**Kick-off memo: fire-watch patrol robot**

The city fire service looks after covered markets that stand empty at night. A fire in a shut stall is often found too late. The service wants a wheeled patrol robot that finds hot spots, raises the alarm and puts out a small fire by itself. Its depots will maintain the robots with ordinary hand tools.

We expect to build 60 a year. This is a mid-priced product, so cost counts, but reliability comes first. Processes and suppliers are open.

**Patrol**
- 8 hours at 1 m/s on one charge. The supply is 48 V.
- Passes a 750 mm gap between stalls and turns round in a 1 m aisle.
- At most 750 mm long, 1,250 mm high and 120 kg.
- Crosses drain lips 15 mm high. Climbs a 1 in 8 ramp, and stands on it with the power off.
- Detects obstacles all round.
- Doesn't tip when someone pushes its top with 100 N.

**Watching**
- One visible and one thermal camera, at least 900 mm above the floor.
- They look all round, and from 30° below level to 60° above.

**Extinguishing**
- Carries the service's approved solid-aerosol generator: 100 mm diameter, 200 mm long, 2.6 kg, with a 36.4 mm outlet spigot sealed by an O-ring. Its 2 ohm igniter needs 2 A.
- Discharges forwards. Heat and aerosol stay out of the electronics.
- Only a deliberate, authorised command may fire it. A stop button disables firing and halts the robot.

**Surroundings and service**
- Open-sided halls in winter, with driven rain and wet paving.
- Generator and battery are changed with hand keys, without taking the upper equipment off.
- The upper equipment must come off as one unit for workshop repair.

## Design

I size everything for the 120 kg limit, which is 1,177 N, or 294 N a wheel. On dry paving, with a friction of 0.8, the floor can push a tyre sideways or backwards with 235 N. The 1 in 8 ramp pulls with 146 N. The robot also has to turn in 1 m, and that settles the wheels first.

**Turning in the aisle**

Four fixed wheels that skid round would be simplest. With wheels at x ±210 and y ±195 and a friction of only 0.6, the scrub moment is 0.6 × 1,177 × 0.195 = 138 N m. That asks 138 / 0.21 × 0.12 / 4 = 19.7 N m of each 240 mm wheel, at every turn. So I steer all four wheels by ±90°. The robot then turns on the spot inside a circle of about 830 mm, and can also move sideways.

A shaft from an inboard motor can't follow 90° of steering, so each wheel has its motor in the hub: 6 N m continuous and 18 N m peak. Four give 4 × 6 / 0.12 = 200 N. The ramp with 2 % rolling drag needs 170 N. At a 15 mm lip the load stands 58 mm behind the contact, so a wheel needs 294 × 0.058 = 17.1 N m. That is close to the peak, though the other pair pushes too.

Each hub also holds a spring-applied 5 N m brake. Four hold 4 × 5 / 0.12 = 167 N against 146 N. Three would hold 125 N, and three motors drive steadily with only 3 × 6 / 0.12 = 150 N where the ramp needs 170 N, so no wheel may hang in the air on uneven paving. That rules out a rigid chassis. Two links, 28 mm long and 40 mm apart, give each wheel ±10 mm. The coil spring gives about 16 N/mm. It is 64.5 mm long when free and 52 mm when fitted, so it carries 12.5 × 16 = 200 N at rest, and it still presses at full droop.

The kingpin axis passes through the middle of the tyre, so steering only has to scrub the contact patch: 0.8 × 294 × 0.0155 = 3.6 N m. A flat servo with a 25:1 gearbox and a 32 to 58 tooth gear pair gives 11 N m. The gear pair moves the servo 67.5 mm aside and leaves the kingpin hollow for the wheel's cable. That cable runs through the axle, between the links, through the yoke and up the 12 mm kingpin bore.

A 235 N push at the floor bends the kingpin at its lower bearing with 235 × 0.287 = 67 N m. Its 25 mm section, bored 12, sees 46 MPa, well under the 305 MPa at which C45 steel yields. At the top of the 80 mm steering housing the same push becomes 235 × 278 / 80 = 820 N. A 6 mm aluminium bridge therefore joins each pair of housings, and is tied to the frame at both ends.

**Eight hours between the wheels**

I estimate a mean draw of 202 W at 1 m/s, still to be measured. Eight hours at 90 % usable charge need 1,800 Wh. A 40 Ah pack holds 1,872 Wh when new, but at 80 % of its capacity it would stop after 6.7 h. A new pack must therefore hold 202 × 8 / (0.9 × 0.8) = 2,244 Wh. It has to lie low, between front and rear tyres. At the tray's lowest edge, 132 mm above the floor, a tyre at full bump comes to y ±75, so the tray is 138 mm wide outside and 134 inside. Lithium iron phosphate, at roughly 220 Wh a litre, would need a pack 167 mm wide at 450 × 136. An NMC pack of 450 × 126 × 136 holds 13 × 3.6 × 50 = 2,340 Wh, so I take that and accept fewer cycles. Its 130 cells lie lengthwise in five layers; six staggered rows of five are 121 mm wide and 117 mm high. It slides out sideways after two M4 door screws and two M6 screws, all from below.

The frame is a folded pan of 3 mm steel with two girders, and the drives, fuses and controller are screwed in from above. A folded keel closes the underside. Two slotted rails on top carry the payload box on four feet. With the side covers off, four M6 screws inside the box and two plugs under it release the whole upper unit.

**Fire at the front, electronics behind**

The generator lies along the robot, pointing forwards. Left open inside the box, its jet would blow back over the computer. So a welded stainless chamber closes the front round a 40 mm outlet pipe, and its floor lets rain run out over the front edge. A servo opens the steel flap before firing. The generator's spigot slips into the pipe on its O-ring, squeezed from 2 to 1.5 mm.

Generator, clamps and heat shield ride on one sled. With a side cover off, the igniter unplugged and two screws out, the sled moves back 22 mm, up 30 mm and out through the side window.

The firing current passes key switch, stop relay, fire relay, an 8.2 ohm resistor and arm relay. It is 24 / (8.2 + 2) = 2.35 A. While safe, the arm relay shorts the igniter. It can only pull in through the chassis controller's permit contact. The stop button opens the firing loop and drops the drive contactor, which closes the brakes.

**Eyes above the stalls**

A 240 mm mast carries the head, with one camera pod on each side. Pan and tilt each have the same drive: stepper, 2:1 belt, steel worm and 40-tooth bronze wheel, so 80:1. Even if a 4 kg head sat wholly 30 mm off its axis, it would need 1.2 N m; the drive gives 4 N m. A spur gearbox would need a brake to hold the tilt. The worm's 4.5° lead angle holds it at rest without one if the greased teeth have a friction above tan 4.5° × cos 20° = 0.074. Whether it creeps over bumps is to be tested. Six cables climb the mast, four to a slip ring and two to the stepper driver beside it. One loom goes on through the hollow pan spindle.

A 3D lidar stands on the front of the box, and a planar lidar hangs under each end of it. The mast hides about 40° behind the 3D lidar, where only the rear planar one looks, at a single height.

**Making sixty**

At 60 a year neither moulds nor press tools pay. Frame, box and brackets are laser-cut and folded, mostly from 2 and 3 mm sheet, with clinch nuts where the sheet is too thin for a thread. Hubs, housings, pins and spindles are turned; yokes, carriers and bezels are milled. The side covers are routed from ABS plate. Only the head housing is sand-cast, because its tapered shell with two inner bearing pads would waste a large billet. Motors, brakes, dampers, servos, bearings, sensors and most electronics are bought.

The frame is welded first and its electrics go in. Tray and keel follow, then the bridges with housings and servos. The complete legs slide up from below and get their gears and nuts. Shell, rails and battery come next, then the box on its floor, hood, mast and head. Sled and the box's side covers go on last, and come off first in service.

**Check against the brief**

The stronger brakes, further sensors and rain seals asked for below aren't in the model yet. All must be in before it is released.

- Run time: 10.4 h by estimate with a new pack and 8.3 h at 80 % of its capacity, to be tested. For eight hours the aged pack can feed another 2,340 × 0.9 × 0.8 / 8 - 202 = 8.6 W. The four brakes now take 11 W while held open. If that grows with their torque, the stronger ones add 11 × 8.8 / 5 - 11 = 8.4 W, which leaves 0.2 W for the further sensors, whose draw is still to be counted, and nothing for winter cold, which lowers the pack's charge. So eight hours with an aged pack aren't shown: its capacity in the cold has to be got from the maker, then the draw cut or the pack replaced earlier.
- Supply: met, 48 V.
- Speed: met, 1 m/s under the cap named below; full wheel speed would be 1.5 m/s.
- Gap: met, 548 mm wide, or 660 mm with the wheels turned across. Turning: met, about 830 mm.
- Length: met, about 645 mm. Height: met, about 1,120 mm with the head at its worst tilt.
- Mass: 100 kg by estimate, to be weighed.
- Lips: enough torque on paper, and 72 mm under the legs at full bump. Wet grip is to be tested.
- Ramp: climbing is met by the sums above. Standing safely is missed: the brakes hold 167 / 146 = 1.14 times the pull, where about twice is usual. Each must give 2 × 146 × 0.12 / 4 = 8.8 N m. The stator's core is 84 mm wide inside and the brake already fills 80, so a longer brake or a larger hub has to be worked out. The brakes are held open at half voltage to save power, and that must be tested over bumps.
- Push: met on paper. With the mass near the middle, it tips at 981 × 0.195 / 1.12 = 171 N.
- Cameras: met. The lowest lens is at about 1,020 mm when level and 980 mm at 45° down. Tilt runs from 45° down to 90° up, pan through 360°.
- Alarm: loudspeaker and LTE router are fitted; finding a hot spot and reporting it are to be tested.
- Obstacles: missed in part. The planar lidars look all round, but only at a height of about 450 mm. Low objects close to the sides and rear aren't seen. Ultrasonic sensors must be added low down there; their number and places have to be worked out. In the mast's shadow a counter above the planar lidar's height isn't seen either, so a rear sensor must cover it.
- Extinguisher: current, firing chain and stop button are met on paper. Down the ramp, though, the brakes leave only 167 - 146 = 21 N for halting, so the stop button needs the stronger ones too. Heat, leakage and firing are to be tested.
- Rain: seals and drains are in place on box, head and wheels, to be tested. The covers of chassis and mast have no seals, and a 5 mm gap at each end of the pan lets spray in to the drives; both must be sealed.
- Service: met on paper, to be tried by hand. The battery's screws face the floor, and the plug in the middle of the deck has to be reached through a gap of about 50 mm.
- Cost: not costed; the parts list has to be priced for 60 a year.

Two weaknesses remain. The legs are meant for a kerb met at about 1 m/s, not at top speed. One that breaks could tip the robot on to someone, so the motor drives are set to cap the speed at 1 m/s, and a run against a kerb at that speed must show that the legs hold. The blow's force on kingpin and links has to be worked out first. The head has no slip clutch, so 100 N on the outer edge of a pod puts 100 × 168 / 25 = 670 N on the bronze teeth. Whether they and the worm's bearings stand that must be calculated before release; if not, a clutch must go in.

design.py (build123d, millimetres) builds the pieces and their assembly, and ends with product, the parts list, where each made piece names the folder of its shop programs. Its other words: bodies: what moves as one, the first standing still; joins: how the copies of a body hold; joints: a tree, each at 0 in the pose drawn; stops: copies that meet at the end of a range; loops: pins that close a linkage; couples: gears, screws, belts and cables; rolls: how it runs on the floor; springs: their two ends; cables: drawn only; order: each copy with the way it comes from, and how far; show: about six seconds of the product at work; along: threaded on before the wire is fixed; bends: pressed aside as the other moves; carries: the load of its use; yearly: how many are made in a year; spec: the ratings, loads, sizes and flows of such a product; drives: what moves each axis. Part 1 of 5:

FILE: design.py
"""Fire-watch patrol robot: four steered hub-motor wheels, payload box with extinguisher, mast and pan-tilt camera head."""
import collections
import functools
import math

from build123d import *


# ---- Screws and holes
PITCH = {3: 0.5, 4: 0.7, 5: 0.8, 6: 1.0}
CLEAR = {3: 3.4, 4: 4.5, 5: 5.5, 6: 6.6}
CAP_HEAD = {3: 5.5, 4: 7, 5: 8.5, 6: 10}
CLINCH = {3: (4.2, 6.3, 1.5), 4: (5.4, 7.9, 2), 5: (6.4, 8.7, 2)}  # self-clinching nuts: hole, body, height
CLINCH_HOLE = {d: sizes[0] for d, sizes in CLINCH.items()}
STANDOFF_HOLE, LEAD_IN, DOWEL, PRESS = 4.2, 0.5, 4, 0.03  # a dowel's hole is reamed PRESS under size
GASKET, GASKET_GAP = 1, 0.8  # as cut and as squeezed
PANEL_THREAD, PANEL_HOLE = 22, 22.3  # IEC 60947-5-1 panel cut-out
UP, DOWN, RIGHT, LEFT, BACK, FRONT = (0, 0, 1), (0, 0, -1), (1, 0, 0), (-1, 0, 0), (0, 1, 0), (0, -1, 0)
ON_FLOOR, HANGING = (Align.CENTER, Align.CENTER, Align.MIN), (Align.CENTER, Align.CENTER, Align.MAX)
SHEET, THICK = 2, 3  # the two sheet gauges; the inside bend radius equals the gauge unless it is named


def both(x, y, z):
    """A point and its mirror images in x and in y."""
    return [(a, b, z) for a in dict.fromkeys((x, -x)) for b in dict.fromkeys((y, -y))]


def ring_of(d, count, z, first=45, x=0, y=0):
    """Points on a pitch circle."""
    return [(x + d / 2 * math.cos(a), y + d / 2 * math.sin(a), z) for a in (math.radians(first + 360 * k / count) for k in range(count))]


def level(points, z):
    """The same points at another height."""
    return [(x, y, z) for x, y, _ in points]


def facet(a, b):
    """The plane of a front face that rises from (-y, z) = a to b: x across, y up the face, z out of it."""
    return Plane(origin=(0, -a[0], a[1]), x_dir=RIGHT, z_dir=(0, a[1] - b[1], a[0] - b[0]))


# On the radius: a pressed inner ring's seat stands K5 over its nominal size, a sliding one's G6 under; a pressed outer ring's stands N7 under, a sliding one's H7 over.
K5, G6, N7, H7 = 0.004, 0.006, 0.008, 0.005  # of each bearing one ring is pressed and the other slides

# ---- Wheels: z runs outward along the axle
WHEEL_X, WHEEL_Y, TYRE_R, TYRE_W = 210, 195, 120, 62
CORNERS = {"front left": (1, -1), "front right": (-1, -1), "rear left": (1, 1), "rear right": (-1, 1)}
RIM_R, BEAD, LIP_R, LIP, TREAD_PITCHES = 78, 22, 84, 26, 20
TYRE_GRIP = 1.5  # the tyre is stretched so much on to its rim
ROTOR_R, ROTOR_W, STATOR_R, STATOR_TEETH = 70, 30, 63, 27
HUB_BEARING, HUB_SEAL = (17, 35, 10), (17, 28, 5)  # 6003
HUB_IN, HUB_OUT, HUB_CAP_R = -18, 17, 23  # the inner faces of the two bearings
HUB_FLOOR = HUB_OUT + HUB_BEARING[2] + 0.2  # end float, so that the cover's screws don't load the bearings
HUB_SCREWS = ring_of(148, 6, -BEAD, 0)
AXLE_END, AXLE_STEP, AXLE_THREAD, AXLE_FLATS, AXLE_BORE, STATOR_SEAT, STATOR_FLAT, STATOR_STOP = -71, -47, 12, 10, 7, 20, 9, 12
LEAD_SLOT_Z, LEAD_SLOT = -12, 10
COVER_RING, COVER_GROOVE = (138, 1.5), (137.8, -21.3, -19.2)  # the cover's O-ring; its groove's diameter and flanks
BRAKE_D, BRAKE_Z, STATOR_WEB = 80, (-4, 13), 3
BRAKE_SCREWS, BRAKE_PINS, BRAKE_LEAD = ring_of(60, 3, BRAKE_Z[0], 90), ring_of(52, 3, HUB_OUT, 90), (15, -28)
HUB_SHELL = [(0, 31), (HUB_CAP_R, 31, 2), (HUB_CAP_R, LIP), (LIP_R, LIP, 1), (LIP_R, BEAD), (RIM_R, BEAD), (RIM_R, -BEAD, 0.5), (ROTOR_R, -BEAD, 0.5), (ROTOR_R, ROTOR_W / 2),
             (ROTOR_R - 4, ROTOR_W / 2), (ROTOR_R - 4, HUB_OUT), (HUB_BEARING[1] / 2 - N7, HUB_OUT, 0.5), (HUB_BEARING[1] / 2 - N7, HUB_FLOOR), (15, HUB_FLOOR), (15, HUB_OUT + 11), (0, HUB_OUT + 11)]
HUB_COVER = [(HUB_SEAL[1] / 2, -35, 0.5), (HUB_CAP_R, -35, 1), (HUB_CAP_R, -LIP), (LIP_R, -LIP, 1), (LIP_R, -BEAD), (ROTOR_R - 0.02, -BEAD), (ROTOR_R - 0.02, HUB_IN, 0.5),
             (HUB_BEARING[1] / 2 - N7, HUB_IN, 0.5), (HUB_BEARING[1] / 2 - N7, HUB_IN - 10), (HUB_SEAL[1] / 2, HUB_IN - 10)]
AXLE = [(AXLE_BORE / 2, AXLE_END, 0.5), (AXLE_THREAD / 2, AXLE_END, 0.7), (AXLE_THREAD / 2, AXLE_STEP), (8.5 - G6, AXLE_STEP, 0.5), (8.5 - G6, HUB_IN), (STATOR_SEAT / 2 + 0.02, HUB_IN, 0.3), (STATOR_SEAT / 2 + 0.02, STATOR_STOP),
        (11.2, STATOR_STOP), (11.2, HUB_OUT), (8.5 - G6, HUB_OUT), (8.5 - G6, HUB_OUT + 9.5, 0.5), (0, HUB_OUT + 9.5), (0, -2.7), (AXLE_BORE / 2, -4)]

# ---- Legs: x runs outward from the kingpin, z up from the floor
LEG_GAP, LEG_T = 17, 6  # the plates stand LEG_GAP to each side of the middle
LEG_OUTLINE = [(-98, 82), (-68, 82), (-68, 150), (-38, 226), (-25, 250), (-25, 268), (-66, 268), (-98, 178)]
PIVOT_X, PIVOT_ZS, LINK_L, LINK_R, LINK_W, FORK_W, FORK_ROOT, SWING = -84, (100, 140), 28, 8, 32, 22, 7, 21
KNUCKLE_X = PIVOT_X + LINK_L
PIN_D, PIN_SEAT, PIN_THREAD, BUSH = 7.96, 7.92, 14, (8, 10, 5)
PIVOT_PIN, LEG_PIN = ([(2.1, -end), (PIN_D / 2, -end, 0.3), (PIN_D / 2, end, 0.3), (2.1, end)] for end in (LEG_GAP, LEG_GAP + LEG_T))  # a leg pin is pressed into both plates
CARRIER_X, CARRIER_Z, CARRIER_W, CARRIER_STEP, AXLE_SEAT = (-64, -36), (92, 150), 21, -46, 17.05
DAMPER_FOOT, DAMPER_TOP, EYE_R, EYE_W, EYE_PIN = (-53, 158), (-48, 240), 6.5, 9, 6
DAMPER_L = math.dist(DAMPER_FOOT, DAMPER_TOP)
LEG_PINS = [*[(PIVOT_X, z) for z in PIVOT_ZS], DAMPER_TOP]
BUMP_STOP, DAMPER_MOUTH = (13, 18), 37  # the rubber takes the second half of the bump travel
SPRING_D, SPRING_WIRE, SPRING_COILS, SPRING_SEAT, SPRING_FITTED, SPRING_FREE = 22, 3, 7.5, 14, 52, 64.5  # 200 N at rest, and still pressed at full droop
YOKE_Z, YOKE_H, YOKE_TAIL, YOKE_R, YOKE_ROW, YOKE_BORE = 248, 20, -66, 28, 258, AXLE_BORE  # the tail is a closed section round the cable's bore
YOKE_RELIEF, YOKE_SLOT = (-19.5, 5), -57  # where the room for the tyre begins, and its depth; where the cable's slot ends
YOKE_SCREWS = [(x, YOKE_ROW) for x in (-51.5, -40.5)]
YOKE_DOWEL, YOKE_DOWELS, DOWEL_SLIP = 6, [(x, YOKE_ROW) for x in (-60, -32)], 0.1  # they carry the wheel's side load
LEG_LEAD = [(-96.5, 0, 176), (-64, 0, YOKE_ROW)]  # the motor cable's run between the plates


def damper_stroke(swing):
    """How far the damper closes when the links swing up by this angle."""
    a = math.radians(swing)
    return DAMPER_L - math.dist((DAMPER_FOOT[0] - LINK_L * (1 - math.cos(a)), DAMPER_FOOT[1] + LINK_L * math.sin(a)), DAMPER_TOP)


# ---- Steering
STEER, STEER_STOP = 90, 94
KINGPIN_Z, KINGPIN_FLANGE, KINGPIN_PCD, KINGPIN_BORE, GEAR_BORE, NUT_THREAD = 266, 50, 38, 12, 22, 20
KING_BEARING, KING_SEAL = (25, 47, 12), (30, 47, 6)  # 7005
PAN_Z = 275
PAN_TOP = PAN_Z + THICK
HOUSING_H, HOUSING_R, HOUSING_PILOT, HOUSING_PCD, SEAT_ZS = 80, 37, 52, 63, (3, 66)
BRIDGE_Z, BRIDGE_T, BRIDGE_W = PAN_TOP + HOUSING_H, 6, 80
GEAR_M, GEAR_TEETH, PINION_TEETH, GEAR_W, BACKLASH = 1.5, 58, 32, 12, 0.1
GEAR_Z, GEAR_WEB, TEETH_Z, NUT_SEAT, PINION_HUB = 356, 15, 22, 23, 13
GEAR_CENTRES = GEAR_M * (GEAR_TEETH + PINION_TEETH) / 2
SERVO, SERVO_L, SERVO_PILOT, SERVO_PCD, SERVO_SHAFT, SERVO_KEY = 60, 78, 50, 70, 14, 5  # 60 mm servo flange
KEY, KEY_L, KEY_Z, KEY_FLOOR, KEYWAY_TO, PINION_KEYWAY_TO = 6, 16, 101, 7.5, 13.8, 9.3  # DIN 6885 A
KEY_SEAT = KEY - 0.03  # P9
STOP_R, STOP_PIN, NUT_H = 34, 8, 9
STAY, STAY_W, LUG_TAB = (238, 145), 24, 8  # the screw that ties each end of a bridge to the frame; the tab that sets its lug's height
STOP_ANGLE = STEER_STOP + math.degrees(2 * math.asin(STOP_PIN / 2 / STOP_R))
KINGPIN = [(KINGPIN_BORE / 2, 0, 1), (KINGPIN_FLANGE / 2 - 0.05, 0, 0.5), (KINGPIN_FLANGE / 2 - 0.05, 6, 0.5), (15, 6), (15, 15, 0.5), (12.5 - G6, 15), (12.5 - G6, 89.5, 0.5), (GEAR_BORE / 2 - 0.01, 89.5),
           (GEAR_BORE / 2 - 0.01, 111, 0.5), (NUT_THREAD / 2, 111), (NUT_THREAD / 2, 123, 0.7), (KINGPIN_BORE / 2, 123, 1)]
KING_SEAT_R = KING_BEARING[1] / 2 - N7
STEERING_HOUSING = [(KING_SEAT_R, -4, 0.5), (HOUSING_PILOT / 2 - 0.02, -4, 0.5), (HOUSING_PILOT / 2 - 0.02, 0), (HOUSING_R, 0, 0.5), (HOUSING_R, HOUSING_H, 0.5), (HOUSING_PILOT / 2 - 0.02, HOUSING_H),
                    (HOUSING_PILOT / 2 - 0.02, HOUSING_H + 4, 0.5), (KING_SEAT_R, HOUSING_H + 4, 0.5), (KING_SEAT_R, SEAT_ZS[1]), (20.5, SEAT_ZS[1]), (20.5, SEAT_ZS[0] + 12), (KING_SEAT_R, SEAT_ZS[0] + 12)]
GEAR_TIP, PINION_TIP = GEAR_M * (GEAR_TEETH + 2) / 2, GEAR_M * (PINION_TEETH + 2) / 2
STEERING_GEAR = [(GEAR_BORE / 2, 0, 0.3), (15.5, 0), (15.5, 1.5), (18, 1.5, 0.3), (18, GEAR_WEB), (25, GEAR_WEB, 0.5), (25, TEETH_Z), (GEAR_TIP, TEETH_Z), (GEAR_TIP, TEETH_Z + GEAR_W), (21, TEETH_Z + GEAR_W, 0.5), (21, NUT_SEAT), (GEAR_BORE / 2, NUT_SEAT, 0.3)]
STEERING_PINION = [(SERVO_SHAFT / 2, 0, 0.3), (15, 0, 0.5), (15, PINION_HUB), (PINION_TIP, PINION_HUB), (PINION_TIP, PINION_HUB + GEAR_W), (SERVO_SHAFT / 2, PINION_HUB + GEAR_W, 0.3)]

# ---- Chassis: outlines are (y, z) for one end, the keel's (x, z) for one side, from the bottom up
DECK, BODY_X, PAN_Y, GIRDER_Y, GIRDER_LIP = 416, 253, 270, 130, 28  # pan and girders
SHELL, SHELL_R = [(276, 272), (318, 312), (294, DECK)], 12
BLACK_RIM, BLACK_FACE, BLACK_T, BLACK_EDGE = [(278, 267), (323, 310), (298, DECK + 5)], [(273, 276), (311, 313), (289, DECK - 4)], 21, 10
BLACK_SINK, BLACK_SCREWS = 6, [(y * s, z) for y, z in ((110, 399), (168, 301)) for s in (1, -1)]
MARKER, MARKER_AT = (56, 5), (44, -9)  # length, width; up the rim's front edge, and in from it
LIGHT_BAR, LIGHT_AT = (190, 12), 27
KEEL, KEEL_Y, KEEL_LIP = [(79, 117), (79, 164), (138, PAN_Z - SHEET)], 216, 160
KEEL_SCREWS = both(150, 95, PAN_Z - SHEET) + both(150, 145, PAN_Z - SHEET)
BAY_Y, BAY_Z, BAY_X, BAY_RIM, BAY_EAR, BAY_LIP = 69, 132, 257, 212, (165, 205), 96
BAY_SCREWS = both(175, 86, PAN_Z - SHEET) + both(195, 86, PAN_Z - SHEET)
BATTERY, BATTERY_END, BATTERY_SCREWS = (450, 126, 136), 210, both(170, 0, BAY_Z)
DOOR_X, DOOR_FLARE, DOOR_TOP, DOOR_SCREWS = 262, 206, (160, 265), both(250, 45, BAY_Z)  # the screws go in from below
BELLY_LEAN, BELLY_L, BELLY_W, BELLY_Z, BELLY_SCREW, BELLY_TAB_SCREW = 27.5, 119, (70, 167), 163, (54, 57), (58, 152)
BELLY_FACE = Plane(origin=(0, -KEEL_Y - 2 * SHEET - SHEET * (1 - math.cos(math.radians(BELLY_LEAN))), BELLY_Z), x_dir=RIGHT, z_dir=(0, -math.cos(math.radians(BELLY_LEAN)), -math.sin(math.radians(BELLY_LEAN))))
RAIL_X, RAIL, RAIL_SLOT, RAIL_FLOOR, RAIL_LIP = 158, (40, 540, 16), (8.2, 17), 4, 3  # slot 8 profile
RAIL_SCREW_YS = (GIRDER_Y - 16, 245)
RAIL_TOP = DECK + RAIL[2]
POWER_BUTTON, DECK_PLUGS = (226, 244, DECK), [(13, -171, DECK), (13, -10, DECK)]
REAR_SOCKETS = ((70, 52), (-70, 52))  # isolator and charge socket
BATTERY_HOLE, BATTERY_WAY = (229, 92), (74, 272)  # the leads hang beside the pack's way out; half width and top of that way in the black panels

# ---- Payload box
BOX, BOX_X, HOOD_R, FLOOR_R = [(266, 480), (297, 535), (265, 676)], 220, 12, 6
BOX_Z, LID_Z = BOX[0][1], BOX[2][1]
FLOOR_TOP = BOX_Z + THICK
BOX_BEVEL, BOX_FACE = facet(*BOX[:2]), facet(*BOX[1:])
RED_RIM, RED_FACE, RED_T, RED_EDGE = [(267, 478), (299, 534), (267, 678)], [(250, 488), (278, 537), (249, 667.5)], 20, 6
RED_STUDS, RED_DROP = [(y * s, z) for y, z in ((279, 545), (240, 645)) for s in (1, -1)], 10  # each cover drops into four keyholes
RED_LOCKS = ((213, 22), (-213, 22))  # a screw in the rear face then lies over one of its studs, so that it takes a tool
RED_GASKET, RED_GAP, INSERT = (6, 3), 2, (6, 7)  # the foam as cut and as squeezed; a heat-set insert M5
SHOULDER, SHOULDER_HEAD, SHOULDER_PLAY, KEYHOLE = 7, (11, 5), 0.1, (7.4, 12)  # shoulder screws M5 and their keyholes
SEAM_SEAL, SEAM_SEAL_L, DRAINS = (10, 3), (136, 435), both(184, 185, BOX_Z)  # foam behind the seam, on each side of the flap and across the rear
FEET = [(x, y, BOX_Z) for x in (RAIL_X, -RAIL_X) for y in (-80, 160)]
FOOT = [(CLEAR[6] / 2, 0), (15, 0, 0.5), (15, BOX_Z - RAIL_TOP, 0.5), (CLEAR[6] / 2, BOX_Z - RAIL_TOP)]
END_LIP, END_Y, END_SCREW_YS, HOOD_STUDS = 192, 250, (-200, 0, 200), both(204, 100, LID_Z)
SONARS, DEPTH_PORT = [(x, 29) for x in (-190, 190)], (0, 29)
FLAP_X, FLAP_Y, FLAP_T, FLAP_GAP, FLAP_PIVOT, LUG_T, FLAP_OPEN = 68.5, (-6, 71), 2, 2, (56, -14), 5, 80
FLAP_SERVO_SCREWS, FLAP_SEAL = ((16, 10.5), (16, -10.5)), (71, 81, 76.5, 86.5, 5)  # the seal's edges across and up the face, and its thickness
WINDOW_X, WINDOW_TOP, WINDOW_Y, WINDOW_NOSE = 75, 614, (-255, -190), -274  # a closed chamber behind the flap
BAFFLE_Y, DRIP_Z, DRIP_LIP = -194, 531, -293  # its rear wall; its floor, which drains outward
WINDOW_SCREWS = [(x, y, BOX_Z) for x in (87, -87) for y in (-244, -202)]
GENERATOR, GENERATOR_Y, GENERATOR_Z, SADDLE_YS, PIPE = (100, 200), -185, 556, (-140, -30), (40, 1.5)
PIPE_Y, PIPE_RING, PIPE_GROOVE = GENERATOR_Y - 1, (34, 2), (10, 12.7)  # the outlet slips into the pipe on an O-ring
PIPE_LEAD_IN, PIPE_LEAD_ANGLE = 2.5, 20  # the O-ring's lead-in, ISO 3601-2
SLED_X, SLED_Y, SLED_TOP, SLED_PULL, SLED_LIFT = (-145, 98), (-178, 18), FLOOR_TOP + THICK, 22, 30  # drawn back and lifted, it leaves by the window at -x
SLED_SCREWS, SLED_KEYS = ([(x, y, FLOOR_TOP) for y in ys] for x, ys in ((-125, (-160, 0)), (88, (-125, 0))))
SLED_STUDS, SADDLE_FOOT = [(x, y, FLOOR_TOP) for y in SADDLE_YS for x in (72, -72)], 4
SHIELD_X, SHIELD_TOP, SHIELD_Y, SHIELD_T, SHIELD_Z = 60, 614, (-188, 22), 1, SLED_TOP + SADDLE_FOOT
SCANNER_Y, SCANNER_D, SCANNER_SCREW = 228, 36, (22, 18)
FLOOR_HOLE, GROMMET_HOLE, LEAD_HOLE = (116, -110), 24, 14
FAN, FAN_AT, FAN_PITCH, STOP_AT, KEY_AT = 60, ((135, 68), (-135, 68)), 50, (0, 80), (-55, 80)  # on the rear face
LOUVRE, ANTENNA_AT = (72, 7), (-108, 226, LID_Z)
BOARD, BOARD_R, BOARD_AT, BOARD_HOLES = (90, 64, 1.6), 3, (150, -185), both(41, 28, 0)
BOARD_PLUGS = {"supply": (38, -15), "data": (39, 15), "igniter": (0, 25), "key": (0, -25), "permit": (-22, -25), "resistor": (-12, 4)}
LIDAR_Y, LIDAR_BASE, LIDAR_D, LIDAR_H = -165, (110, 16), 85, 84
LIDAR_BASE_SCREWS, LIDAR_SCREWS = both(46, 46, 0), both(22, 22, 0)
LIDAR_LEAD = (-47, -85)  # its cable enters the hood behind it
SPEAKER, SPEAKER_AT, SPEAKER_SCREW, SPEAKER_LEAD = (92, 46, 42), (150, 168), 20, (180, 204)

# Cased units, screwed on from above: size, half the distances between their screws, place
UNITS = {
    "Motor drive": ((104, 62, 30), (44, 21), [(x, y, PAN_TOP) for x in (150, -150) for y in (-41, 41)]),
    "Chassis controller": ((110, 70, 26), (47, 27), [(0, -62, PAN_TOP)]),
    "Contactor": ((56, 44, 58), (22, 0), [(-40, 62, PAN_TOP)]),
    "Fuse holder": ((92, 34, 30), (40, 0), [(42, 62, PAN_TOP)]),
    "Computer": ((130, 110, 54), (55, 45), [(0, 124, FLOOR_TOP)]),
    "Converter": ((70, 96, 36), (27, 40), [(150, -5, FLOOR_TOP)]),
    "Amplifier": ((56, 66, 24), (20, 25), [(150, 98, FLOOR_TOP)]),
    "Stop relay": ((76, 46, 40), (31, 16), [(135, 215, FLOOR_TOP)]),
    "Limiting resistor": ((22, 64, 16), (0, 26), [(179, -103, FLOOR_TOP)]),
    "Router": ((84, 74, 26), (34, 29), [(-138, 212, FLOOR_TOP)]),
    "Ethernet switch": ((66, 84, 28), (25, 34), [(-150, 92, FLOOR_TOP)]),
    "Inertial unit": ((40, 46, 22), (13, 16), [(-135, -222, FLOOR_TOP)]),
}
HEAD_DRIVER, UNIT_FOOT = ((70, 28, 14), (29, 8)), 4


def unit_screws(name):
    """Where the screws of all copies of a cased unit meet its underside."""
    _, (a, b), spots = UNITS[name]
    return [(x + s * a, y + s * b, z) for x, y, z in spots for s in (1, -1)]


# ---- Mast: x and y from the pan axis
MAST_Y, MAST, MAST_R, CAP_Z, MAST_TOP, CAP_EDGE = 124, 156, 26, 902, 916, 12  # two bent halves under a milled cap
MAST_HOLE, MAST_HOLE_Z, COVER_SCREW, SEAM = 26, 815, (14, 858), 0.4
SUPPORT_X, SUPPORT_Y, SUPPORT_SCREWS, CABLE_HOLE = 80, 60, both(60, 70, BOX_Z), 30
MAST_LEADS, MAST_LEAD = ring_of(15, 6, 0, 0), 4  # six cables, each tight in a hole of its own
UPRIGHT_X, UPRIGHT_Y, UPRIGHT_SCREWS = 68, 48, both(52, 36, LID_Z)
WEB_Z = (684, 810)
RIB, RIB_SCREW = (12, 90, 15), (30, 894)
SHELF_Z, SHELF_Y, SHELF_SCREWS, RING_SCREWS, DRIVER_Y = 848, (-48, 16), ((-34, 834), (0, 834)), both(17, 0, 848), -32
NECK, NECK_TOP, NECK_PILOT = 96, 938, 50
NECK_SCREWS = [(x, y, CAP_Z) for x in (38, -38) for y in (-34, 8)]
HEAD_BEARING, HEAD_FLANGE, FLANGE_T, HEAD_SEAL, SHAFT_BORE = (25, 37, 7), 40, 1.5, (28, 42, 5), 14  # F6805: each pair shares one through bore
HEAD_SEAT, SEAL_DEPTH, PAN_SEAT_ZS = HEAD_BEARING[1] - 2 * N7, HEAD_SEAL[2] + FLANGE_T, (910, 926)  # the bearings' inner faces
NECK_FOOT = PAN_SEAT_ZS[0] - HEAD_BEARING[2] + FLANGE_T

# ---- Head
HEAD_ROWS, HEAD_R = ((940, 92), (960, 116), (1066, 122)), 12  # height, width
HEAD_Z, HEAD_FLOOR, HEAD_RIM, TILT_Z = HEAD_ROWS[0][0], 948, HEAD_ROWS[2][0], 1031
LOOK_DOWN = 9
PODS = Pos(0, 0, TILT_Z) * Rot(LOOK_DOWN, 0, 0)
HEAD_ROOM = ((HEAD_FLOOR + 2, 44.5, 39.5, 33), (952, 48.5, 41.5, 31.3), (959, 53, 41.7, 31), (HEAD_RIM, 56.4, 44.4, 28.6))  # height, half width, the pads' faces and half width
PAD_X, PAD_FOOT, TILT_SEAT_X, TILT_MOUTH_X = 46, 968, 47.5, 60
TILT_FLANGE_X = TILT_SEAT_X + HEAD_BEARING[2] - FLANGE_T
LID, LID_T, CROWN, HEAD_TOP, LID_SCREWS = 124, 7, 102, 1094, both(53, 53, HEAD_RIM)
SPINDLE_FLANGE, SPINDLE_PILOT, SPINDLE_SCREWS = 50, 28.04, ring_of(39, 4, HEAD_FLOOR)
SPINDLE = [(SHAFT_BORE / 2, 4, 1), (SPINDLE_FLANGE / 2, 4, 0.5), (SPINDLE_FLANGE / 2, 0), (14, 0), (14, -15, 0.5), (12.5 - G6, -15), (12.5 - G6, -69, 0.5), (NUT_THREAD / 2, -69), (NUT_THREAD / 2, -86, 0.7), (SHAFT_BORE / 2, -86, 0.5)]
SPINDLE_END, DRIVE_SLOT, ROTOR_TOP = SPINDLE[-1][1], (6, 5), 18  # the slot takes the slip ring's finger with 1.5 to spare on each side
SPACER_L = PAN_SEAT_ZS[1] - PAN_SEAT_ZS[0]
SPACER = [(12.52, 0), (14.2, 0), (14.2, 2), (18.2, 2, 0.3), (18.2, SPACER_L - 2, 0.3), (14.2, SPACER_L - 2), (14.2, SPACER_L), (12.52, SPACER_L)]  # the neck's bore centres it
POD, POD_WALL, POD_R, POD_X, POD_END = 100, 4, 8, 118, 6
POD_IN, POD_TUBE_L = POD_X - POD / 2, POD - 2 * GASKET_GAP
SHAFT_FLAT, SHAFT_END, SHAFT_WINDOW = 9, 82, (26, 12)
TILT_SHAFT = [(SHAFT_BORE / 2, -SHAFT_END, 0.5), (NUT_THREAD / 2, -SHAFT_END, 0.7), (NUT_THREAD / 2, -POD_IN), (12.5 - G6, -POD_IN, 0.5), (12.5 - G6, POD_IN, 0.5), (NUT_THREAD / 2, POD_IN), (NUT_THREAD / 2, SHAFT_END, 0.7), (SHAFT_BORE / 2, SHAFT_END, 0.5)]
COLLAR_L = POD_IN - TILT_SEAT_X - HEAD_BEARING[2]
COLLAR = [(12.52, 0), (14, 0, 0.3), (14, COLLAR_L, 0.3), (12.52, COLLAR_L)]
TIE, SPIGOT, BEZEL_SKIN, GLASS_T = 40, 10, 4, 2.5
LENS, LENS_Z, LAMP_WINDOW, LAMP_Z, THERMAL_LENS = 46, -10, (44, 17), 30, 52
POD_SCREW_Y, VISOR_T, VISOR_SCREW_Y = 20, 1.5, 30
VISOR = [(-74, 60), (-74, 39), (-56, 8), (-32, 8), (-14, 20), (76, 20), (76, 60)]
WIPER_AT, WIPER_L, WIPE = (-35, -26), 66, 105
WIPER_MOTOR, WIPER_SINK = (12, 10, 2), 1.5
TILT_DOWN, TILT_UP, TILT_STOP_R = 45, 90, 28  # a screw head on each pod meets a pin in the housing 2 degrees past the range
TILT_STOP_GAP, POD_STOP = 2 + math.degrees(2 * math.asin((CAP_HEAD[6] + 6) / 4 / TILT_STOP_R)), (-POD / 2, TILT_STOP_R, 0)
TILT_STOP_PINS = {side: (side * 52, TILT_STOP_R * math.cos(math.radians(a)), TILT_Z + TILT_STOP_R * math.sin(math.radians(a)))
                  for side, a in ((1, TILT_DOWN + TILT_STOP_GAP), (-1, 180 - TILT_UP - TILT_STOP_GAP))}
JUNCTION, JUNCTION_Z, POD_BOARD = (14, 52, 18), 1046, (30, 36, 8)

# ---- Worm drive, the same for pan and tilt: y along the worm, z toward the wheel
WORM_M, WORM_D, WORM_L, WORM_WHEEL_TEETH, WORM_WHEEL_W = 1.25, 16, 20, 40, 10
LEAD_ANGLE = math.degrees(math.asin(WORM_M / WORM_D))
LEAD = math.pi * WORM_M / math.cos(math.radians(LEAD_ANGLE))
WORM_WHEEL_R = LEAD * WORM_WHEEL_TEETH / 2 / math.pi
WORM_CENTRES = WORM_WHEEL_R + WORM_D / 2
WORM_TIP, WORM_ROOT = WORM_D / 2 + WORM_M, WORM_D / 2 - 1.25 * WORM_M
WORM_GAP = LEAD / 2 + 0.03 - 2.5 * WORM_M * math.tan(math.radians(20))  # the groove's width at its root
WORM_BEARING, CHEEK, WORM_BASE, BRACKET_Z = (8, 19, 6), 24, 20, (-27, 15)  # F698
WORM_SEAT, WORM_OUT, CHEEK_BORE = CHEEK - FLANGE_T, CHEEK + 4.5, WORM_BEARING[1] + 2 * H7
WORM = [(0, -31.5), (4 + K5, -31.5, 0.4), (4 + K5, -WORM_SEAT), (5.25, -WORM_SEAT), (5.25, -WORM_L / 2, 0.8), (WORM_TIP, -WORM_L / 2), (WORM_TIP, WORM_L / 2), (5.25, WORM_L / 2, 0.8), (5.25, WORM_SEAT), (4 + K5, WORM_SEAT), (4 + K5, 44.5, 0.4), (0, 44.5)]
CLIP_GROOVE = (6, 0.75)  # DIN 6799
WORM_WHEEL = [(12.52, -WORM_WHEEL_W / 2, 0.3), (WORM_WHEEL_R + WORM_M, -WORM_WHEEL_W / 2), (WORM_WHEEL_R + WORM_M, WORM_WHEEL_W / 2), (17.5, WORM_WHEEL_W / 2), (17.5, 19, 0.5), (14.2, 19), (14.2, 21), (12.52, 21, 0.3)]
WHEEL_SET_Z, SET_FLAT, SET_FLAT_W, INDEX_HOLE = 12, 11.5, 8, (3, 2)
STEPPER, STEPPER_L, STEPPER_AT, STEPPER_PILOT, STEPPER_PITCH = 42, 34, (45.2, -6), 22, 31  # NEMA 17
PULLEY_TEETH, BELT_Y, BELT_W, BELT_SLACK, BELT_TAKE_UP = (40, 20), 40, 6, 3, 0.6  # GT2
BRACKET_SCREWS, SENSOR_SCREW = ((12, -9), (-12, -9)), (-10, 9)
BRACKET_DOWELS, BRACKET_SLIPS = ((0, 0), (0, -18)), (0.02, 0.2)  # reamed with the bearing seats on both sides; the first sets the centre distance, the second only stops the bracket turning
SPINDLE_SET_Z, SHAFT_SET_Z = CAP_Z - WORM_BASE + WHEEL_SET_Z - HEAD_FLOOR, WORM_BASE - PAD_X - WHEEL_SET_Z
DRIVE_AT = {"pan": Plane(origin=(0, WORM_CENTRES, CAP_Z - WORM_BASE), x_dir=DOWN, z_dir=FRONT).location, "tilt": Pos(WORM_BASE - PAD_X, 0, TILT_Z - WORM_CENTRES)}


# ---- Features and sketches that many pieces share
def bore(points, way, d, depth):
    """Holes whose mouths lie at the points and look along way."""
    with Locations(*[Plane(origin=p, z_dir=way) for p in points]):
        Cylinder(d / 2, depth, align=HANGING, mode=Mode.SUBTRACT)


def lead_in(points, way, d, size=LEAD_IN):
    """Chamfers the mouths of such holes."""
    with Locations(*[Plane(origin=p, z_dir=way).offset(1) for p in points]):
        Cone(d / 2 - 1, d / 2 + size + 1, size + 2, align=HANGING, mode=Mode.SUBTRACT)


def seat(points, way, d, depth):
    """Bores with a lead-in."""
    bore(points, way, d, depth)
    lead_in(points, way, d)


def tapped(points, way, d, depth):
    """Blind tapped holes, drilled three pitches deeper than the thread."""
    bore(points, way, d, depth)
    bore(points, way, d - PITCH[d], depth + 3 * PITCH[d])


def on(plane, spots, z=0):
    """Points of a plane, in the piece's coordinates."""
    return [tuple(plane.from_local_coords((x, y, z))) for x, y in spots]


def chamfered(points):
    """An outline in which a third number breaks that corner by so much."""
    out = []
    for before, p, after in zip(points[-1:] + points, points, points[1:] + points[:1]):
        here = Vector(p[:2])
        out += [tuple(here + (Vector(q[:2]) - here).normalized() * p[2])[:2] for q in (before, after)] if len(p) > 2 else [p]
    return out


def outline(points, radius=0):
    """A polygon, with all corners rounded if a radius is given."""
    if sum(a[0] * b[1] - b[0] * a[1] for a, b in zip(points, points[1:] + points[:1])) < 0:
        points = points[::-1]
    with BuildSketch() as sketch:
        Polygon(*points, align=None)
        if radius:
            fillet(sketch.vertices(), radius)
    return sketch.sketch


def section(profile):
    """The half section (r, z) of a turned piece."""
    return Plane.XZ * outline(chamfered(profile))


def whole(half):
    """A half outline and its mirror image, anticlockwise."""
    return [*half, *[(-a, b) for a, b in half[::-1]]]


def toward(a, b, distance):
    """The point so far from a on the way to b."""
    return tuple(Vector(a) + (Vector(b) - Vector(a)).normalized() * distance)[:2]


def strip(points, t, r=None):
    """The section of bent sheet: the points run along one face, the metal lies to their left, r is the inside radius."""
    near = [Vector(p) for p in points]
    left = [Vector(-d.Y, d.X) for d in ((b - a).normalized() for a, b in zip(near, near[1:]))]
    far = [near[0] + left[0] * t, *(p + (a + b) * (t / (1 + a.dot(b))) for p, a, b in zip(near[1:], left, left[1:])), near[-1] + left[-1] * t]
    with BuildSketch() as sketch:
        Polygon(*near, *far[::-1], align=None)
        for p, q, a, b in zip(near[1:], far[1:], left, left[1:]):
            outer, inner = (p, q) if a.cross(b).Z > 0 else (q, p)
            fillet(sketch.vertices().sort_by_distance(inner)[0], r or t)
            fillet(sketch.vertices().sort_by_distance(outer)[0], (r or t) + t)
    return sketch.sketch


def flange(plane, a, b, angle, length, t=SHEET):
    """Bends a flange on to the edge a-b of a sheet that lies on the plane, left of the edge; a positive angle folds it up."""
    a, b = (Vector(p) for p in on(plane, (a, b)))
    along, turn = (b - a).normalized(), math.radians(angle)
    corner = (2 * t if angle > 0 else t) * math.tan(abs(turn) / 2)
    shape = strip([(-0.5, 0), (corner, 0), (corner + length * math.cos(turn), length * math.sin(turn))], t)
    extrude(Plane(origin=a, x_dir=along.cross(plane.z_dir), z_dir=-along) * shape, amount=(b - a).length, dir=along)


def hat(x, lip, foot, top, t):
    """A top-hat section, x to the outside of its walls."""
    return strip([(lip, foot + t), (x, foot + t), (x, top), (-x, top), (-x, foot + t), (-lip, foot + t)], t)


def rounded(width, height, radius, x=0, y=0):
    """A rounded rectangle; a slot if the radius is half its height."""
    with BuildSketch() as sketch:
        with Locations((x, y)):
            SlotOverall(width, height) if radius == height / 2 else RectangleRounded(width, height, radius)
    return sketch.sketch


def gear_teeth(module, teeth, helix=0):
    """Involute teeth of 20 degrees, with one gap on +x."""
    pitch = module * teeth / 2 / math.cos(math.radians(helix))
    pressure = math.atan(math.tan(math.radians(20)) / math.cos(math.radians(helix)))
    base, tip, root = pitch * math.cos(pressure), pitch + module, pitch - 1.25 * module
    involute = lambda a: math.tan(a) - a
    gap = lambda r: math.pi / 2 / teeth + BACKLASH / 2 / pitch - involute(pressure) + involute(math.acos(min(base / r, 1)))
    polar = lambda r, a: (r * math.cos(a), r * math.sin(a))
    radii, step = [root + (tip - root) * k / 4 for k in range(5)], 2 * math.pi / teeth
    with BuildSketch() as sketch:
        with BuildLine():
            for a in (k * step for k in range(teeth)):
                Line(polar(root, a - gap(root)), polar(root, a + gap(root)))
                Spline(*[polar(r, a + gap(r)) for r in radii])
                ThreePointArc(polar(tip, a + gap(tip)), polar(tip, a + step / 2), polar(tip, a + step - gap(tip)))
                Spline(*[polar(r, a + step - gap(r)) for r in radii[::-1]])
        make_face()
    return sketch.sketch


def keyway(width, to, height):
    """A broached keyway toward +x."""
    Box(to, width, height, align=(Align.MIN, Align.CENTER, Align.MIN), mode=Mode.SUBTRACT)


def along_x(plane_x, sketch, amount, mode=Mode.ADD):
    """Extrudes a (y, z) sketch toward +x from a plane."""
    extrude(Plane.YZ.offset(plane_x) * sketch, amount=amount, dir=RIGHT, mode=mode)


def along_y(plane_y, sketch, amount, mode=Mode.ADD):
    """Extrudes an (x, z) sketch toward +y from a plane."""
    extrude(Plane.XZ.offset(-plane_y) * sketch, amount=amount, dir=BACK, mode=mode)


def along_z(plane_z, sketch, amount, mode=Mode.ADD):
    """Extrudes an (x, y) sketch upward from a plane."""
    extrude(Plane.XY.offset(plane_z) * sketch, amount=amount, dir=UP, mode=mode)


def box_of(x0, x1, y0, y1, radius=0):
    """A rectangle by its edges."""
    return outline([(x0, y0), (x1, y0), (x1, y1), (x0, y1)], radius)


CUT = Mode.SUBTRACT
HALF_TURN = Rot(0, 0, 180)


def rear(plane):
    """The same face at the other end of the robot."""
    return Plane(HALF_TURN * plane.location)


# ---- Hub motor
def make_hub_shell():
    with BuildPart() as shell:
        revolve(section(HUB_SHELL), Axis.Z)
        tapped(HUB_SCREWS, DOWN, 4, 9)
        bore(BRAKE_PINS, DOWN, DOWEL - PRESS, 6.5)
    return shell.part


def make_hub_cover():
    with BuildPart() as cover:
        revolve(section(HUB_COVER), Axis.Z)
        revolve(Plane.XZ * box_of(COVER_GROOVE[0] / 2, ROTOR_R, *COVER_GROOVE[1:]), Axis.Z, mode=CUT)
        bore(HUB_SCREWS, UP, CLEAR[4], LIP - BEAD)
    return cover.part


def make_axle():
    with BuildPart() as axle:
        revolve(section(AXLE), Axis.Z)
        for side in (1, -1):  # the flats that take the motor's torque
            along_z(AXLE_END, box_of(-10, 10, side * AXLE_FLATS / 2, side * 10), AXLE_STEP - AXLE_END, CUT)
        along_z(HUB_IN, box_of(-10, 10, STATOR_FLAT, 12), STATOR_STOP - HUB_IN, CUT)
        along_y(-12, Rot(0, 0, 90) * rounded(LEAD_SLOT, AXLE_BORE, AXLE_BORE / 2, LEAD_SLOT_Z), 12, CUT)  # the lead's way out to the stator
    return axle.part


# ---- Leg
def make_leg_plate():
    with BuildPart() as plate:
        along_z(0, outline(LEG_OUTLINE, 3), LEG_T)
        bore([(x, z, LEG_T) for x, z in LEG_PINS], UP, PIN_SEAT, LEG_T)
        bore([(x, z, LEG_T) for x, z in YOKE_SCREWS], UP, CLEAR[6], LEG_T)
        bore([(x, z, LEG_T) for x, z in YOKE_DOWELS], UP, YOKE_DOWEL + DOWEL_SLIP, LEG_T)
    return plate.part


def make_yoke():
    with BuildPart() as yoke:
        with BuildSketch() as plan:
            Circle(YOKE_R)
            Rectangle(-YOKE_TAIL, 2 * LEG_GAP, align=(Align.MAX, Align.CENTER))
            fillet(plan.vertices().filter_by(lambda v: YOKE_TAIL + 1 < v.X < 0), 5.5)
        extrude(amount=YOKE_H)
        seat([(0, 0, YOKE_H)], UP, KINGPIN_FLANGE, YOKE_Z + YOKE_H - KINGPIN_Z)  # pilots the kingpin
        bore([(0, 0, YOKE_H)], UP, 22, YOKE_H)
        along_z(0, box_of(YOKE_RELIEF[0], YOKE_R, -YOKE_R, YOKE_R), YOKE_RELIEF[1], CUT)
        along_z(0, box_of(YOKE_TAIL - 10, YOKE_SLOT, -4.5, 4.5, 3.5), YOKE_ROW + 4.5 - YOKE_Z, CUT)
        bore([(YOKE_TAIL, 0, YOKE_ROW - YOKE_Z)], LEFT, YOKE_BORE, -YOKE_TAIL)
        bore(ring_of(KINGPIN_PCD, 4, 0), DOWN, CLEAR[5], YOKE_H)
        bore(ring_of(KINGPIN_PCD, 4, 0), DOWN, 9.5, YOKE_H - 8)
        bore([(x, LEG_GAP, z - YOKE_Z) for x, z in YOKE_SCREWS], BACK, 6, 2 * LEG_GAP)
        for side in (1, -1):
            bore([(x, side * LEG_GAP, z - YOKE_Z) for x, z in YOKE_DOWELS], (0, side, 0), YOKE_DOWEL - PRESS, 10)
    return yoke.part


def make_swing_link():
    with BuildPart() as link:
        along_z(-LINK_W / 2, rounded(LINK_L + 2 * LINK_R, 2 * LINK_R, LINK_R, LINK_L / 2), LINK_W)
        along_y(-LINK_R, box_of(FORK_ROOT, LINK_L + 3 * LINK_R, -FORK_W / 2, FORK_W / 2, 3.5), 2 * LINK_R, CUT)
        for side in (1, -1):
            seat([(x, 0, side * LINK_W / 2) for x in (0, LINK_L)], (0, 0, side), BUSH[1], LINK_W)
    return link.part


def make_wheel_carrier():
    """About the axle: x outward, z up."""
    (x0, x1), (z0, z1), (eye_x, eye_z) = CARRIER_X, [z - TYRE_R for z in CARRIER_Z], (DAMPER_FOOT[0], DAMPER_FOOT[1] - TYRE_R)
    with BuildPart() as carrier:
        along_y(-LEG_GAP + 1, outline([(x0, z0), (x1, z0), (x1, z1 - 10), (eye_x + EYE_R, z1), (eye_x + EYE_R, eye_z + EYE_R), (eye_x - EYE_R, eye_z + EYE_R), (x0, z1)], 6.2), 2 * LEG_GAP - 2)
        for y in (CARRIER_W / 2, -LEG_GAP):  # room for the links' arms
            along_y(y, box_of(x0, CARRIER_STEP, z0, eye_z + EYE_R), LEG_GAP - CARRIER_W / 2, CUT)
        along_x(x0, box_of(-EYE_W / 2 - 0.25, EYE_W / 2 + 0.25, eye_z - EYE_R - 3, eye_z + 20, 3.2), x1 - x0, CUT)  # the damper's fork
        seat([(x1, 0, 0)], RIGHT, AXLE_SEAT, x1 - AXLE_STEP)
        along_x(x0, rounded(AXLE_FLATS + 0.1, AXLE_THREAD + 0.4, 3.1), x1 - x0, CUT)  # the axle's flats
        seat([(KNUCKLE_X, CARRIER_W / 2, z - TYRE_R) for z in PIVOT_ZS], BACK, PIN_SEAT, CARRIER_W)
        bore([(eye_x, CARRIER_W / 2, eye_z)], BACK, EYE_PIN - PRESS, CARRIER_W)
    return carrier.part


def tapped_pin(profile):
    revolve(section(profile), Axis.Z)
    for side in (1, -1):
        bore([(0, 0, side * profile[-1][1])], (0, 0, side), 5, PIN_THREAD)


def make_pivot_pin():
    with BuildPart() as pin:
        tapped_pin(PIVOT_PIN)
    return pin.part


def make_leg_pin():
    with BuildPart() as pin:
        tapped_pin(LEG_PIN)
    return pin.part


def make_coil_spring():
    with BuildPart() as spring:
        Cylinder(SPRING_D / 2, SPRING_FITTED, align=ON_FLOOR)
        Cylinder(SPRING_D / 2 - SPRING_WIRE, SPRING_FITTED, align=ON_FLOOR, mode=CUT)
    return spring.part


# ---- Steering
def make_kingpin():
    with BuildPart() as pin:
        revolve(section(KINGPIN), Axis.Z)
        bore(ring_of(KINGPIN_PCD, 4, 0), DOWN, 5, 6)
        along_x(KEY_FLOOR, Rot(0, 0, 90) * rounded(KEY_L, KEY_SEAT, KEY_SEAT / 2, KEY_Z), KEY, CUT)
    return pin.part


def make_steering_housing():
    with BuildPart() as housing:
        revolve(section(STEERING_HOUSING), Axis.Z)
        tapped(ring_of(HOUSING_PCD, 4, 0), DOWN, 5, 11)
        tapped(ring_of(HOUSING_PCD, 4, HOUSING_H), UP, 5, 11)
    return housing.part


STOP_PINS = [(-STOP_R * math.cos(a), STOP_R * math.sin(a)) for a in (math.radians(STOP_ANGLE), math.radians(-STOP_ANGLE))]

def make_steering_gear():
    with BuildPart() as gear:
        revolve(section(STEERING_GEAR), Axis.Z)
        bore([(0, 0, TEETH_Z + GEAR_W)], UP, 2 * GEAR_TIP, GEAR_W)
        along_z(TEETH_Z, gear_teeth(GEAR_M, GEAR_TEETH), GEAR_W)
        revolve(section([(0, 0), (GEAR_BORE / 2 + 0.3, 0), (GEAR_BORE / 2, 0.3), (GEAR_BORE / 2, NUT_SEAT - 0.3), (GEAR_BORE / 2 + 0.3, NUT_SEAT), (21, NUT_SEAT), (21, TEETH_Z + GEAR_W - 0.5), (21.5, TEETH_Z + GEAR_W), (0, TEETH_Z + GEAR_W)]), Axis.Z, mode=CUT)
        keyway(KEY, KEYWAY_TO, NUT_SEAT)
        bore([(x, y, TEETH_Z + GEAR_W) for x, y in STOP_PINS], UP, STOP_PIN - PRESS, GEAR_W)
    return gear.part


def make_steering_pinion():
    with BuildPart() as pinion:
        revolve(section(STEERING_PINION), Axis.Z)
        along_z(PINION_HUB, box_of(-PINION_TIP, PINION_TIP, -PINION_TIP, PINION_TIP) - gear_teeth(GEAR_M, PINION_TEETH), GEAR_W, CUT)
        keyway(SERVO_KEY, PINION_KEYWAY_TO, PINION_HUB + GEAR_W)
        bore([(0, 15, PINION_HUB / 2)], BACK, 4, 10)
    return pinion.part


def make_bridge_lug():
    """From the girder's face, in the corner with the pan's wall."""
    half = BODY_X - THICK - STAY[0]
    with BuildPart() as lug:
        along_z(0, box_of(-half, half, 0, STAY[1] - GIRDER_Y + 11), BRIDGE_T)
        along_z(0, box_of(-LUG_TAB / 2, LUG_TAB / 2, -THICK, 0), BRIDGE_T)
        bore([(0, STAY[1] - GIRDER_Y, BRIDGE_T)], UP, 6, BRIDGE_T)
    return lug.part


def make_steering_bridge():
    """Its two ears point to the middle of the robot."""
    with BuildPart() as bridge:
        end, half, ear = WHEEL_X + HOUSING_R + 2, BRIDGE_W / 2, WHEEL_Y - STAY[1] + 10
        along_z(0, outline(whole([(end, -half), (end, ear), (end - STAY_W, ear), (end - STAY_W, half)]), 7), BRIDGE_T)
        along_z(0, rounded(170, 40, 12), BRIDGE_T, CUT)
        for side in (1, -1):
            x, motor = side * WHEEL_X, side * (WHEEL_X - GEAR_CENTRES)
            seat([(x, 0, 0)], DOWN, HOUSING_PILOT, BRIDGE_T)
            seat([(motor, 0, 0)], DOWN, SERVO_PILOT, BRIDGE_T)
            bore(ring_of(HOUSING_PCD, 4, BRIDGE_T, x=x) + ring_of(SERVO_PCD, 4, BRIDGE_T, x=motor), UP, CLEAR[5], BRIDGE_T)
            bore([(x - side * STOP_R, 0, BRIDGE_T)], UP, STOP_PIN - PRESS, BRIDGE_T)
            bore([(side * STAY[0], WHEEL_Y - STAY[1], BRIDGE_T)], UP, CLEAR[6], BRIDGE_T)
    return bridge.part


# ---- Frame and underbody
def make_frame_pan():
    top = DECK - SHEET - 1
    with BuildPart() as pan:
        along_y(-PAN_Y, strip([(-BODY_X, top), (-BODY_X, PAN_Z), (BODY_X, PAN_Z), (BODY_X, top)], THICK), 2 * PAN_Y)
        for y, width, z, height in ((WHEEL_Y, 60, 400, 100), (-WHEEL_Y, 60, 400, 100), (0, 190, 348, 76)):  # the steering gears reach into the outer notches
            along_x(-BODY_X, rounded(width, height, 12, y, z), 2 * BODY_X, CUT)
        for x, y, _ in both(WHEEL_X, WHEEL_Y, 0):
            bore([(x, y, PAN_TOP)], UP, HOUSING_PILOT + 1, THICK)  # the bridge spaces the housings; the pan lets them float
            bore(ring_of(HOUSING_PCD, 4, PAN_TOP, x=x, y=y), UP, 6, THICK)
        bore([(*BATTERY_HOLE, PAN_TOP)], UP, GROMMET_HOLE, THICK)
        bore([p for name, unit in UNITS.items() if unit[2][0][2] == PAN_TOP for p in unit_screws(name)], UP, CLINCH_HOLE[4], THICK)
        bore(level(KEEL_SCREWS + BAY_SCREWS, PAN_TOP), UP, CLINCH_HOLE[5], THICK)
        for side in (1, -1):
            bore([(side * BODY_X, y, z) for y, z in BLACK_SCREWS], (side, 0, 0), CLINCH_HOLE[4], THICK)
    return pan.part


def make_girder():
    top, half = DECK - SHEET, BODY_X - THICK
    with BuildPart() as girder:
        along_x(-half, strip([(GIRDER_Y, PAN_TOP), (GIRDER_Y, top), (GIRDER_Y - GIRDER_LIP, top)], THICK), 2 * half)
        for side in (1, -1):
            along_y(GIRDER_Y - THICK, outline([(side * half, PAN_TOP), (side * half, PAN_TOP + 8), (side * (half - 8), PAN_TOP)]), THICK, CUT)  # clears the pan's bend
            along_y(GIRDER_Y - GIRDER_LIP, box_of(side * half, side * (half - 12), top - 22, top), GIRDER_LIP, CUT)
            along_y(GIRDER_Y - THICK, box_of(side * STAY[0] - LUG_TAB / 2 - 0.2, side * STAY[0] + LUG_TAB / 2 + 0.2, BRIDGE_Z - BRIDGE_T, BRIDGE_Z + 0.3), THICK, CUT)
        for x in (-160, 0, 160):
            along_y(GIRDER_Y - THICK, rounded(136, 92, 16, x, 344), THICK, CUT)
        bore([(x, RAIL_SCREW_YS[0], top) for x in (RAIL_X, -RAIL_X)], UP, CLINCH_HOLE[4], THICK)
    return girder.part


def make_keel():
    half = [*KEEL, (KEEL_LIP, KEEL[2][1])]
    with BuildPart() as keel:
        along_y(-KEEL_Y, strip([*[(-x, z) for x, z in half[::-1]], *half], SHEET), 2 * KEEL_Y)
        along_x(-KEEL_LIP, box_of(-BAY_Y - 1, BAY_Y + 1, BAY_Z - 4, PAN_Z), 2 * KEEL_LIP, CUT)  # the battery tray passes through
        bore(KEEL_SCREWS, DOWN, CLEAR[5], SHEET)
    return keel.part


def make_bulkhead():
    with BuildPart() as bulkhead:
        along_y(-KEEL_Y - SHEET, outline(whole(KEEL), 2 * SHEET), SHEET)
        bore([(s * BELLY_TAB_SCREW[0], -KEEL_Y, BELLY_TAB_SCREW[1]) for s in (1, -1)], BACK, CLINCH_HOLE[4], SHEET)
    return bulkhead.part


BELLY_SCREWS = [(s * BELLY_SCREW[0], BELLY_SCREW[1]) for s in (1, -1)]


def make_belly_bracket():
    knee, tip = (p[1:] for p in on(BELLY_FACE, ((0, BELLY_SCREW[1] - 16), (0, BELLY_SCREW[1] + 12)), -SHEET))
    with BuildPart() as bracket:
        along_x(-BELLY_W[0], strip([tip, knee, (-KEEL_Y - SHEET, knee[1])], SHEET), 2 * BELLY_W[0])
        bore(on(BELLY_FACE, BELLY_SCREWS, -SHEET), BELLY_FACE.z_dir, CLINCH_HOLE[4], SHEET)
    return bracket.part


def make_belly_cover():
    skin, (low, high) = BELLY_FACE.offset(-SHEET), BELLY_W
    with BuildPart() as cover:
        extrude(skin * outline(whole([(low, 0), (low, 4), (high, BELLY_L - 3), (high, BELLY_L)])), amount=SHEET)
        flange(skin, (-low, 0), (low, 0), BELLY_LEAN, 19)
        a, b = toward((low, 4), (high, BELLY_L - 3), 30), toward((high, BELLY_L - 3), (low, 4), 10)
        flange(skin, a, b, -90, 12)
        flange(skin, (-b[0], b[1]), (-a[0], a[1]), -90, 12)
        bore(on(BELLY_FACE, BELLY_SCREWS), BELLY_FACE.z_dir, CLEAR[4], SHEET)
        bore([(s * BELLY_TAB_SCREW[0], -KEEL_Y - 2 * SHEET, BELLY_TAB_SCREW[1]) for s in (1, -1)], FRONT, CLEAR[4], SHEET + 0.1)
    return cover.part


def make_battery_tray():
    lip = PAN_Z - SHEET
    with BuildPart() as tray:
        along_x(-BAY_X, strip([(-BAY_LIP, lip), (-BAY_Y, lip), (-BAY_Y, BAY_Z), (BAY_Y, BAY_Z), (BAY_Y, lip), (BAY_LIP, lip)], SHEET), 2 * BAY_X)
        along_y(-BAY_LIP, box_of(-BAY_EAR[0], BAY_EAR[0], 255, PAN_Z + 10, 5), 2 * BAY_LIP, CUT)
        for side in (1, -1):
            along_y(-BAY_LIP, box_of(side * BAY_EAR[1], side * (BAY_X + 10), BAY_RIM, PAN_Z + 10, 5), 2 * BAY_LIP, CUT)
        bore(BAY_SCREWS, DOWN, CLEAR[5], SHEET)
        bore(BATTERY_SCREWS, DOWN, CLEAR[6], SHEET)
        bore(DOOR_SCREWS, DOWN, CLEAR[4], SHEET)
    return tray.part


def make_battery_door():
    skin, edge, low, high = Plane.YZ.offset(DOOR_X - SHEET), BAY_Y - SHEET, BAY_Z + 3 * SHEET, DOOR_FLARE - 2
    with BuildPart() as door:
        extrude(skin * outline(whole([(edge, low), (edge, high), (edge - 2, high), (edge - 2, DOOR_FLARE + 1), (edge + 8, DOOR_FLARE + 1), (DOOR_TOP[0], DOOR_TOP[1] - 4), DOOR_TOP])), amount=SHEET)
        flange(skin, (edge, low), (edge, high), -90, 32)
        flange(skin, (-edge, high), (-edge, low), -90, 32)
        flange(skin, (6 - edge, low), (edge - 6, low), -90, 19)  # lies on the tray's floor
        bore(level([p for p in DOOR_SCREWS if p[0] > 0], BAY_Z + SHEET), DOWN, CLINCH_HOLE[4], SHEET)
    return door.part


# ---- Chassis covers
SHELL_BEVEL, SHELL_FACE = facet(*SHELL[:2]), facet(*SHELL[1:])


def make_chassis_shell():
    with BuildPart() as shell:
        along_x(-BODY_X, strip(whole(SHELL), SHEET, SHELL_R), 2 * BODY_X)
        for bevel in (SHELL_BEVEL, rear(SHELL_BEVEL)):
            extrude(bevel * rounded(*LIGHT_BAR, LIGHT_BAR[1] / 2, 0, LIGHT_AT), amount=-SHEET, mode=CUT)
        bore(both(RAIL_X, RAIL_SCREW_YS[0], DECK), UP, CLEAR[4], SHEET)
        bore(both(RAIL_X, RAIL_SCREW_YS[1], DECK), UP, CLINCH_HOLE[4], SHEET)
        bore([POWER_BUTTON, *DECK_PLUGS], UP, PANEL_HOLE, SHEET)
        bore(on(rear(SHELL_FACE), REAR_SOCKETS), rear(SHELL_FACE).z_dir, PANEL_HOLE, SHEET)
    return shell.part


def make_light_diffuser():
    with BuildPart() as diffuser:
        along_z(-THICK, rounded(LIGHT_BAR[0] + 10, LIGHT_BAR[1] + 10, 4), THICK)
        along_z(0, rounded(LIGHT_BAR[0] - 0.6, LIGHT_BAR[1] - 0.6, (LIGHT_BAR[1] - 0.6) / 2), THICK)
    return diffuser.part


def side_cover(rim, face, thickness, edge, radius):
    """A side cover's outside, lying on its back: x along the robot, y up; a straight rim, then a bevel to the face."""
    along_z(0, outline(whole(rim), radius), edge)
    loft([Plane.XY.offset(edge) * outline(whole(rim), radius), Plane.XY.offset(thickness) * outline(whole(face), radius - 4)], ruled=True)


def marker_place(end):
    """A marker lamp's slot in the black panel's bevel."""
    (y0, z0), (y1, z1) = BLACK_RIM[1:]
    return Pos(end * y0, z0) * Rot(0, 0, math.degrees(math.atan2(z1 - z0, end * (y1 - y0)))) * Pos(MARKER_AT[0], -end * MARKER_AT[1])


def make_black_panel():
    with BuildPart() as panel:
        side_cover(BLACK_RIM, BLACK_FACE, BLACK_T, BLACK_EDGE, 16)
        hollow = [(152, 284), (152, 314), (184, 314), (184, 284), (266, 284), (296, 314), (277, 404), (126, 404), (126, 386), (94, 386), (94, 404)]
        along_z(0, outline(whole(hollow), 6.5), BLACK_T - 5, CUT)
        along_z(0, box_of(-BATTERY_WAY[0], BATTERY_WAY[0], 250, BATTERY_WAY[1], 6.5), BLACK_T, CUT)
        for end in (1, -1):
            along_z(0, marker_place(end) * rounded(*MARKER, MARKER[1] / 2), BLACK_T, CUT)
        bore([(y, z, BLACK_T) for y, z in BLACK_SCREWS], UP, CLEAR[4], BLACK_T)
        bore([(y, z, BLACK_T) for y, z in BLACK_SCREWS], UP, 8, BLACK_SINK)
    return panel.part


def rail_section():
    """The rail's profile: one T-slot between two chambers."""
    (width, _, height), (mouth, slot) = RAIL, RAIL_SLOT
    body = whole([(width / 2, 0), (width / 2, height), (mouth / 2, height), (mouth / 2, height - RAIL_LIP), (slot / 2, height - RAIL_LIP), (slot / 2, RAIL_FLOOR)])
    return body, [[(s * (slot / 2 + 2), 2), (s * (width / 2 - 2), 2), (s * (width / 2 - 2), height - 2), (s * (slot / 2 + 2), height - 2)] for s in (1, -1)]


def make_rail():
    body, chambers = rail_section()
    with BuildPart() as rail:
        along_y(-RAIL[1] / 2, outline(body), RAIL[1])
        for chamber in chambers:
            along_y(-RAIL[1] / 2, outline(chamber), RAIL[1], CUT)
        bore([(0, s * y, 0) for y in RAIL_SCREW_YS for s in (1, -1)], DOWN, CLEAR[4], RAIL_FLOOR)
    return rail.part


def make_rail_cap():
    with BuildPart() as cap:
        along_x(-RAIL[0] / 2, outline([(0, 0), (0, RAIL[2]), (-5, RAIL[2]), (-18, 3), (-18, 0)]), RAIL[0])
        for chamber in rail_section()[1]:  # pegs that are glued into the rail
            along_y(0, offset(outline(chamber), -0.2, kind=Kind.INTERSECTION, mode=Mode.PRIVATE), 12)
    return cap.part


def make_box_foot():
    with BuildPart() as foot:
        revolve(section(FOOT), Axis.Z)
    return foot.part
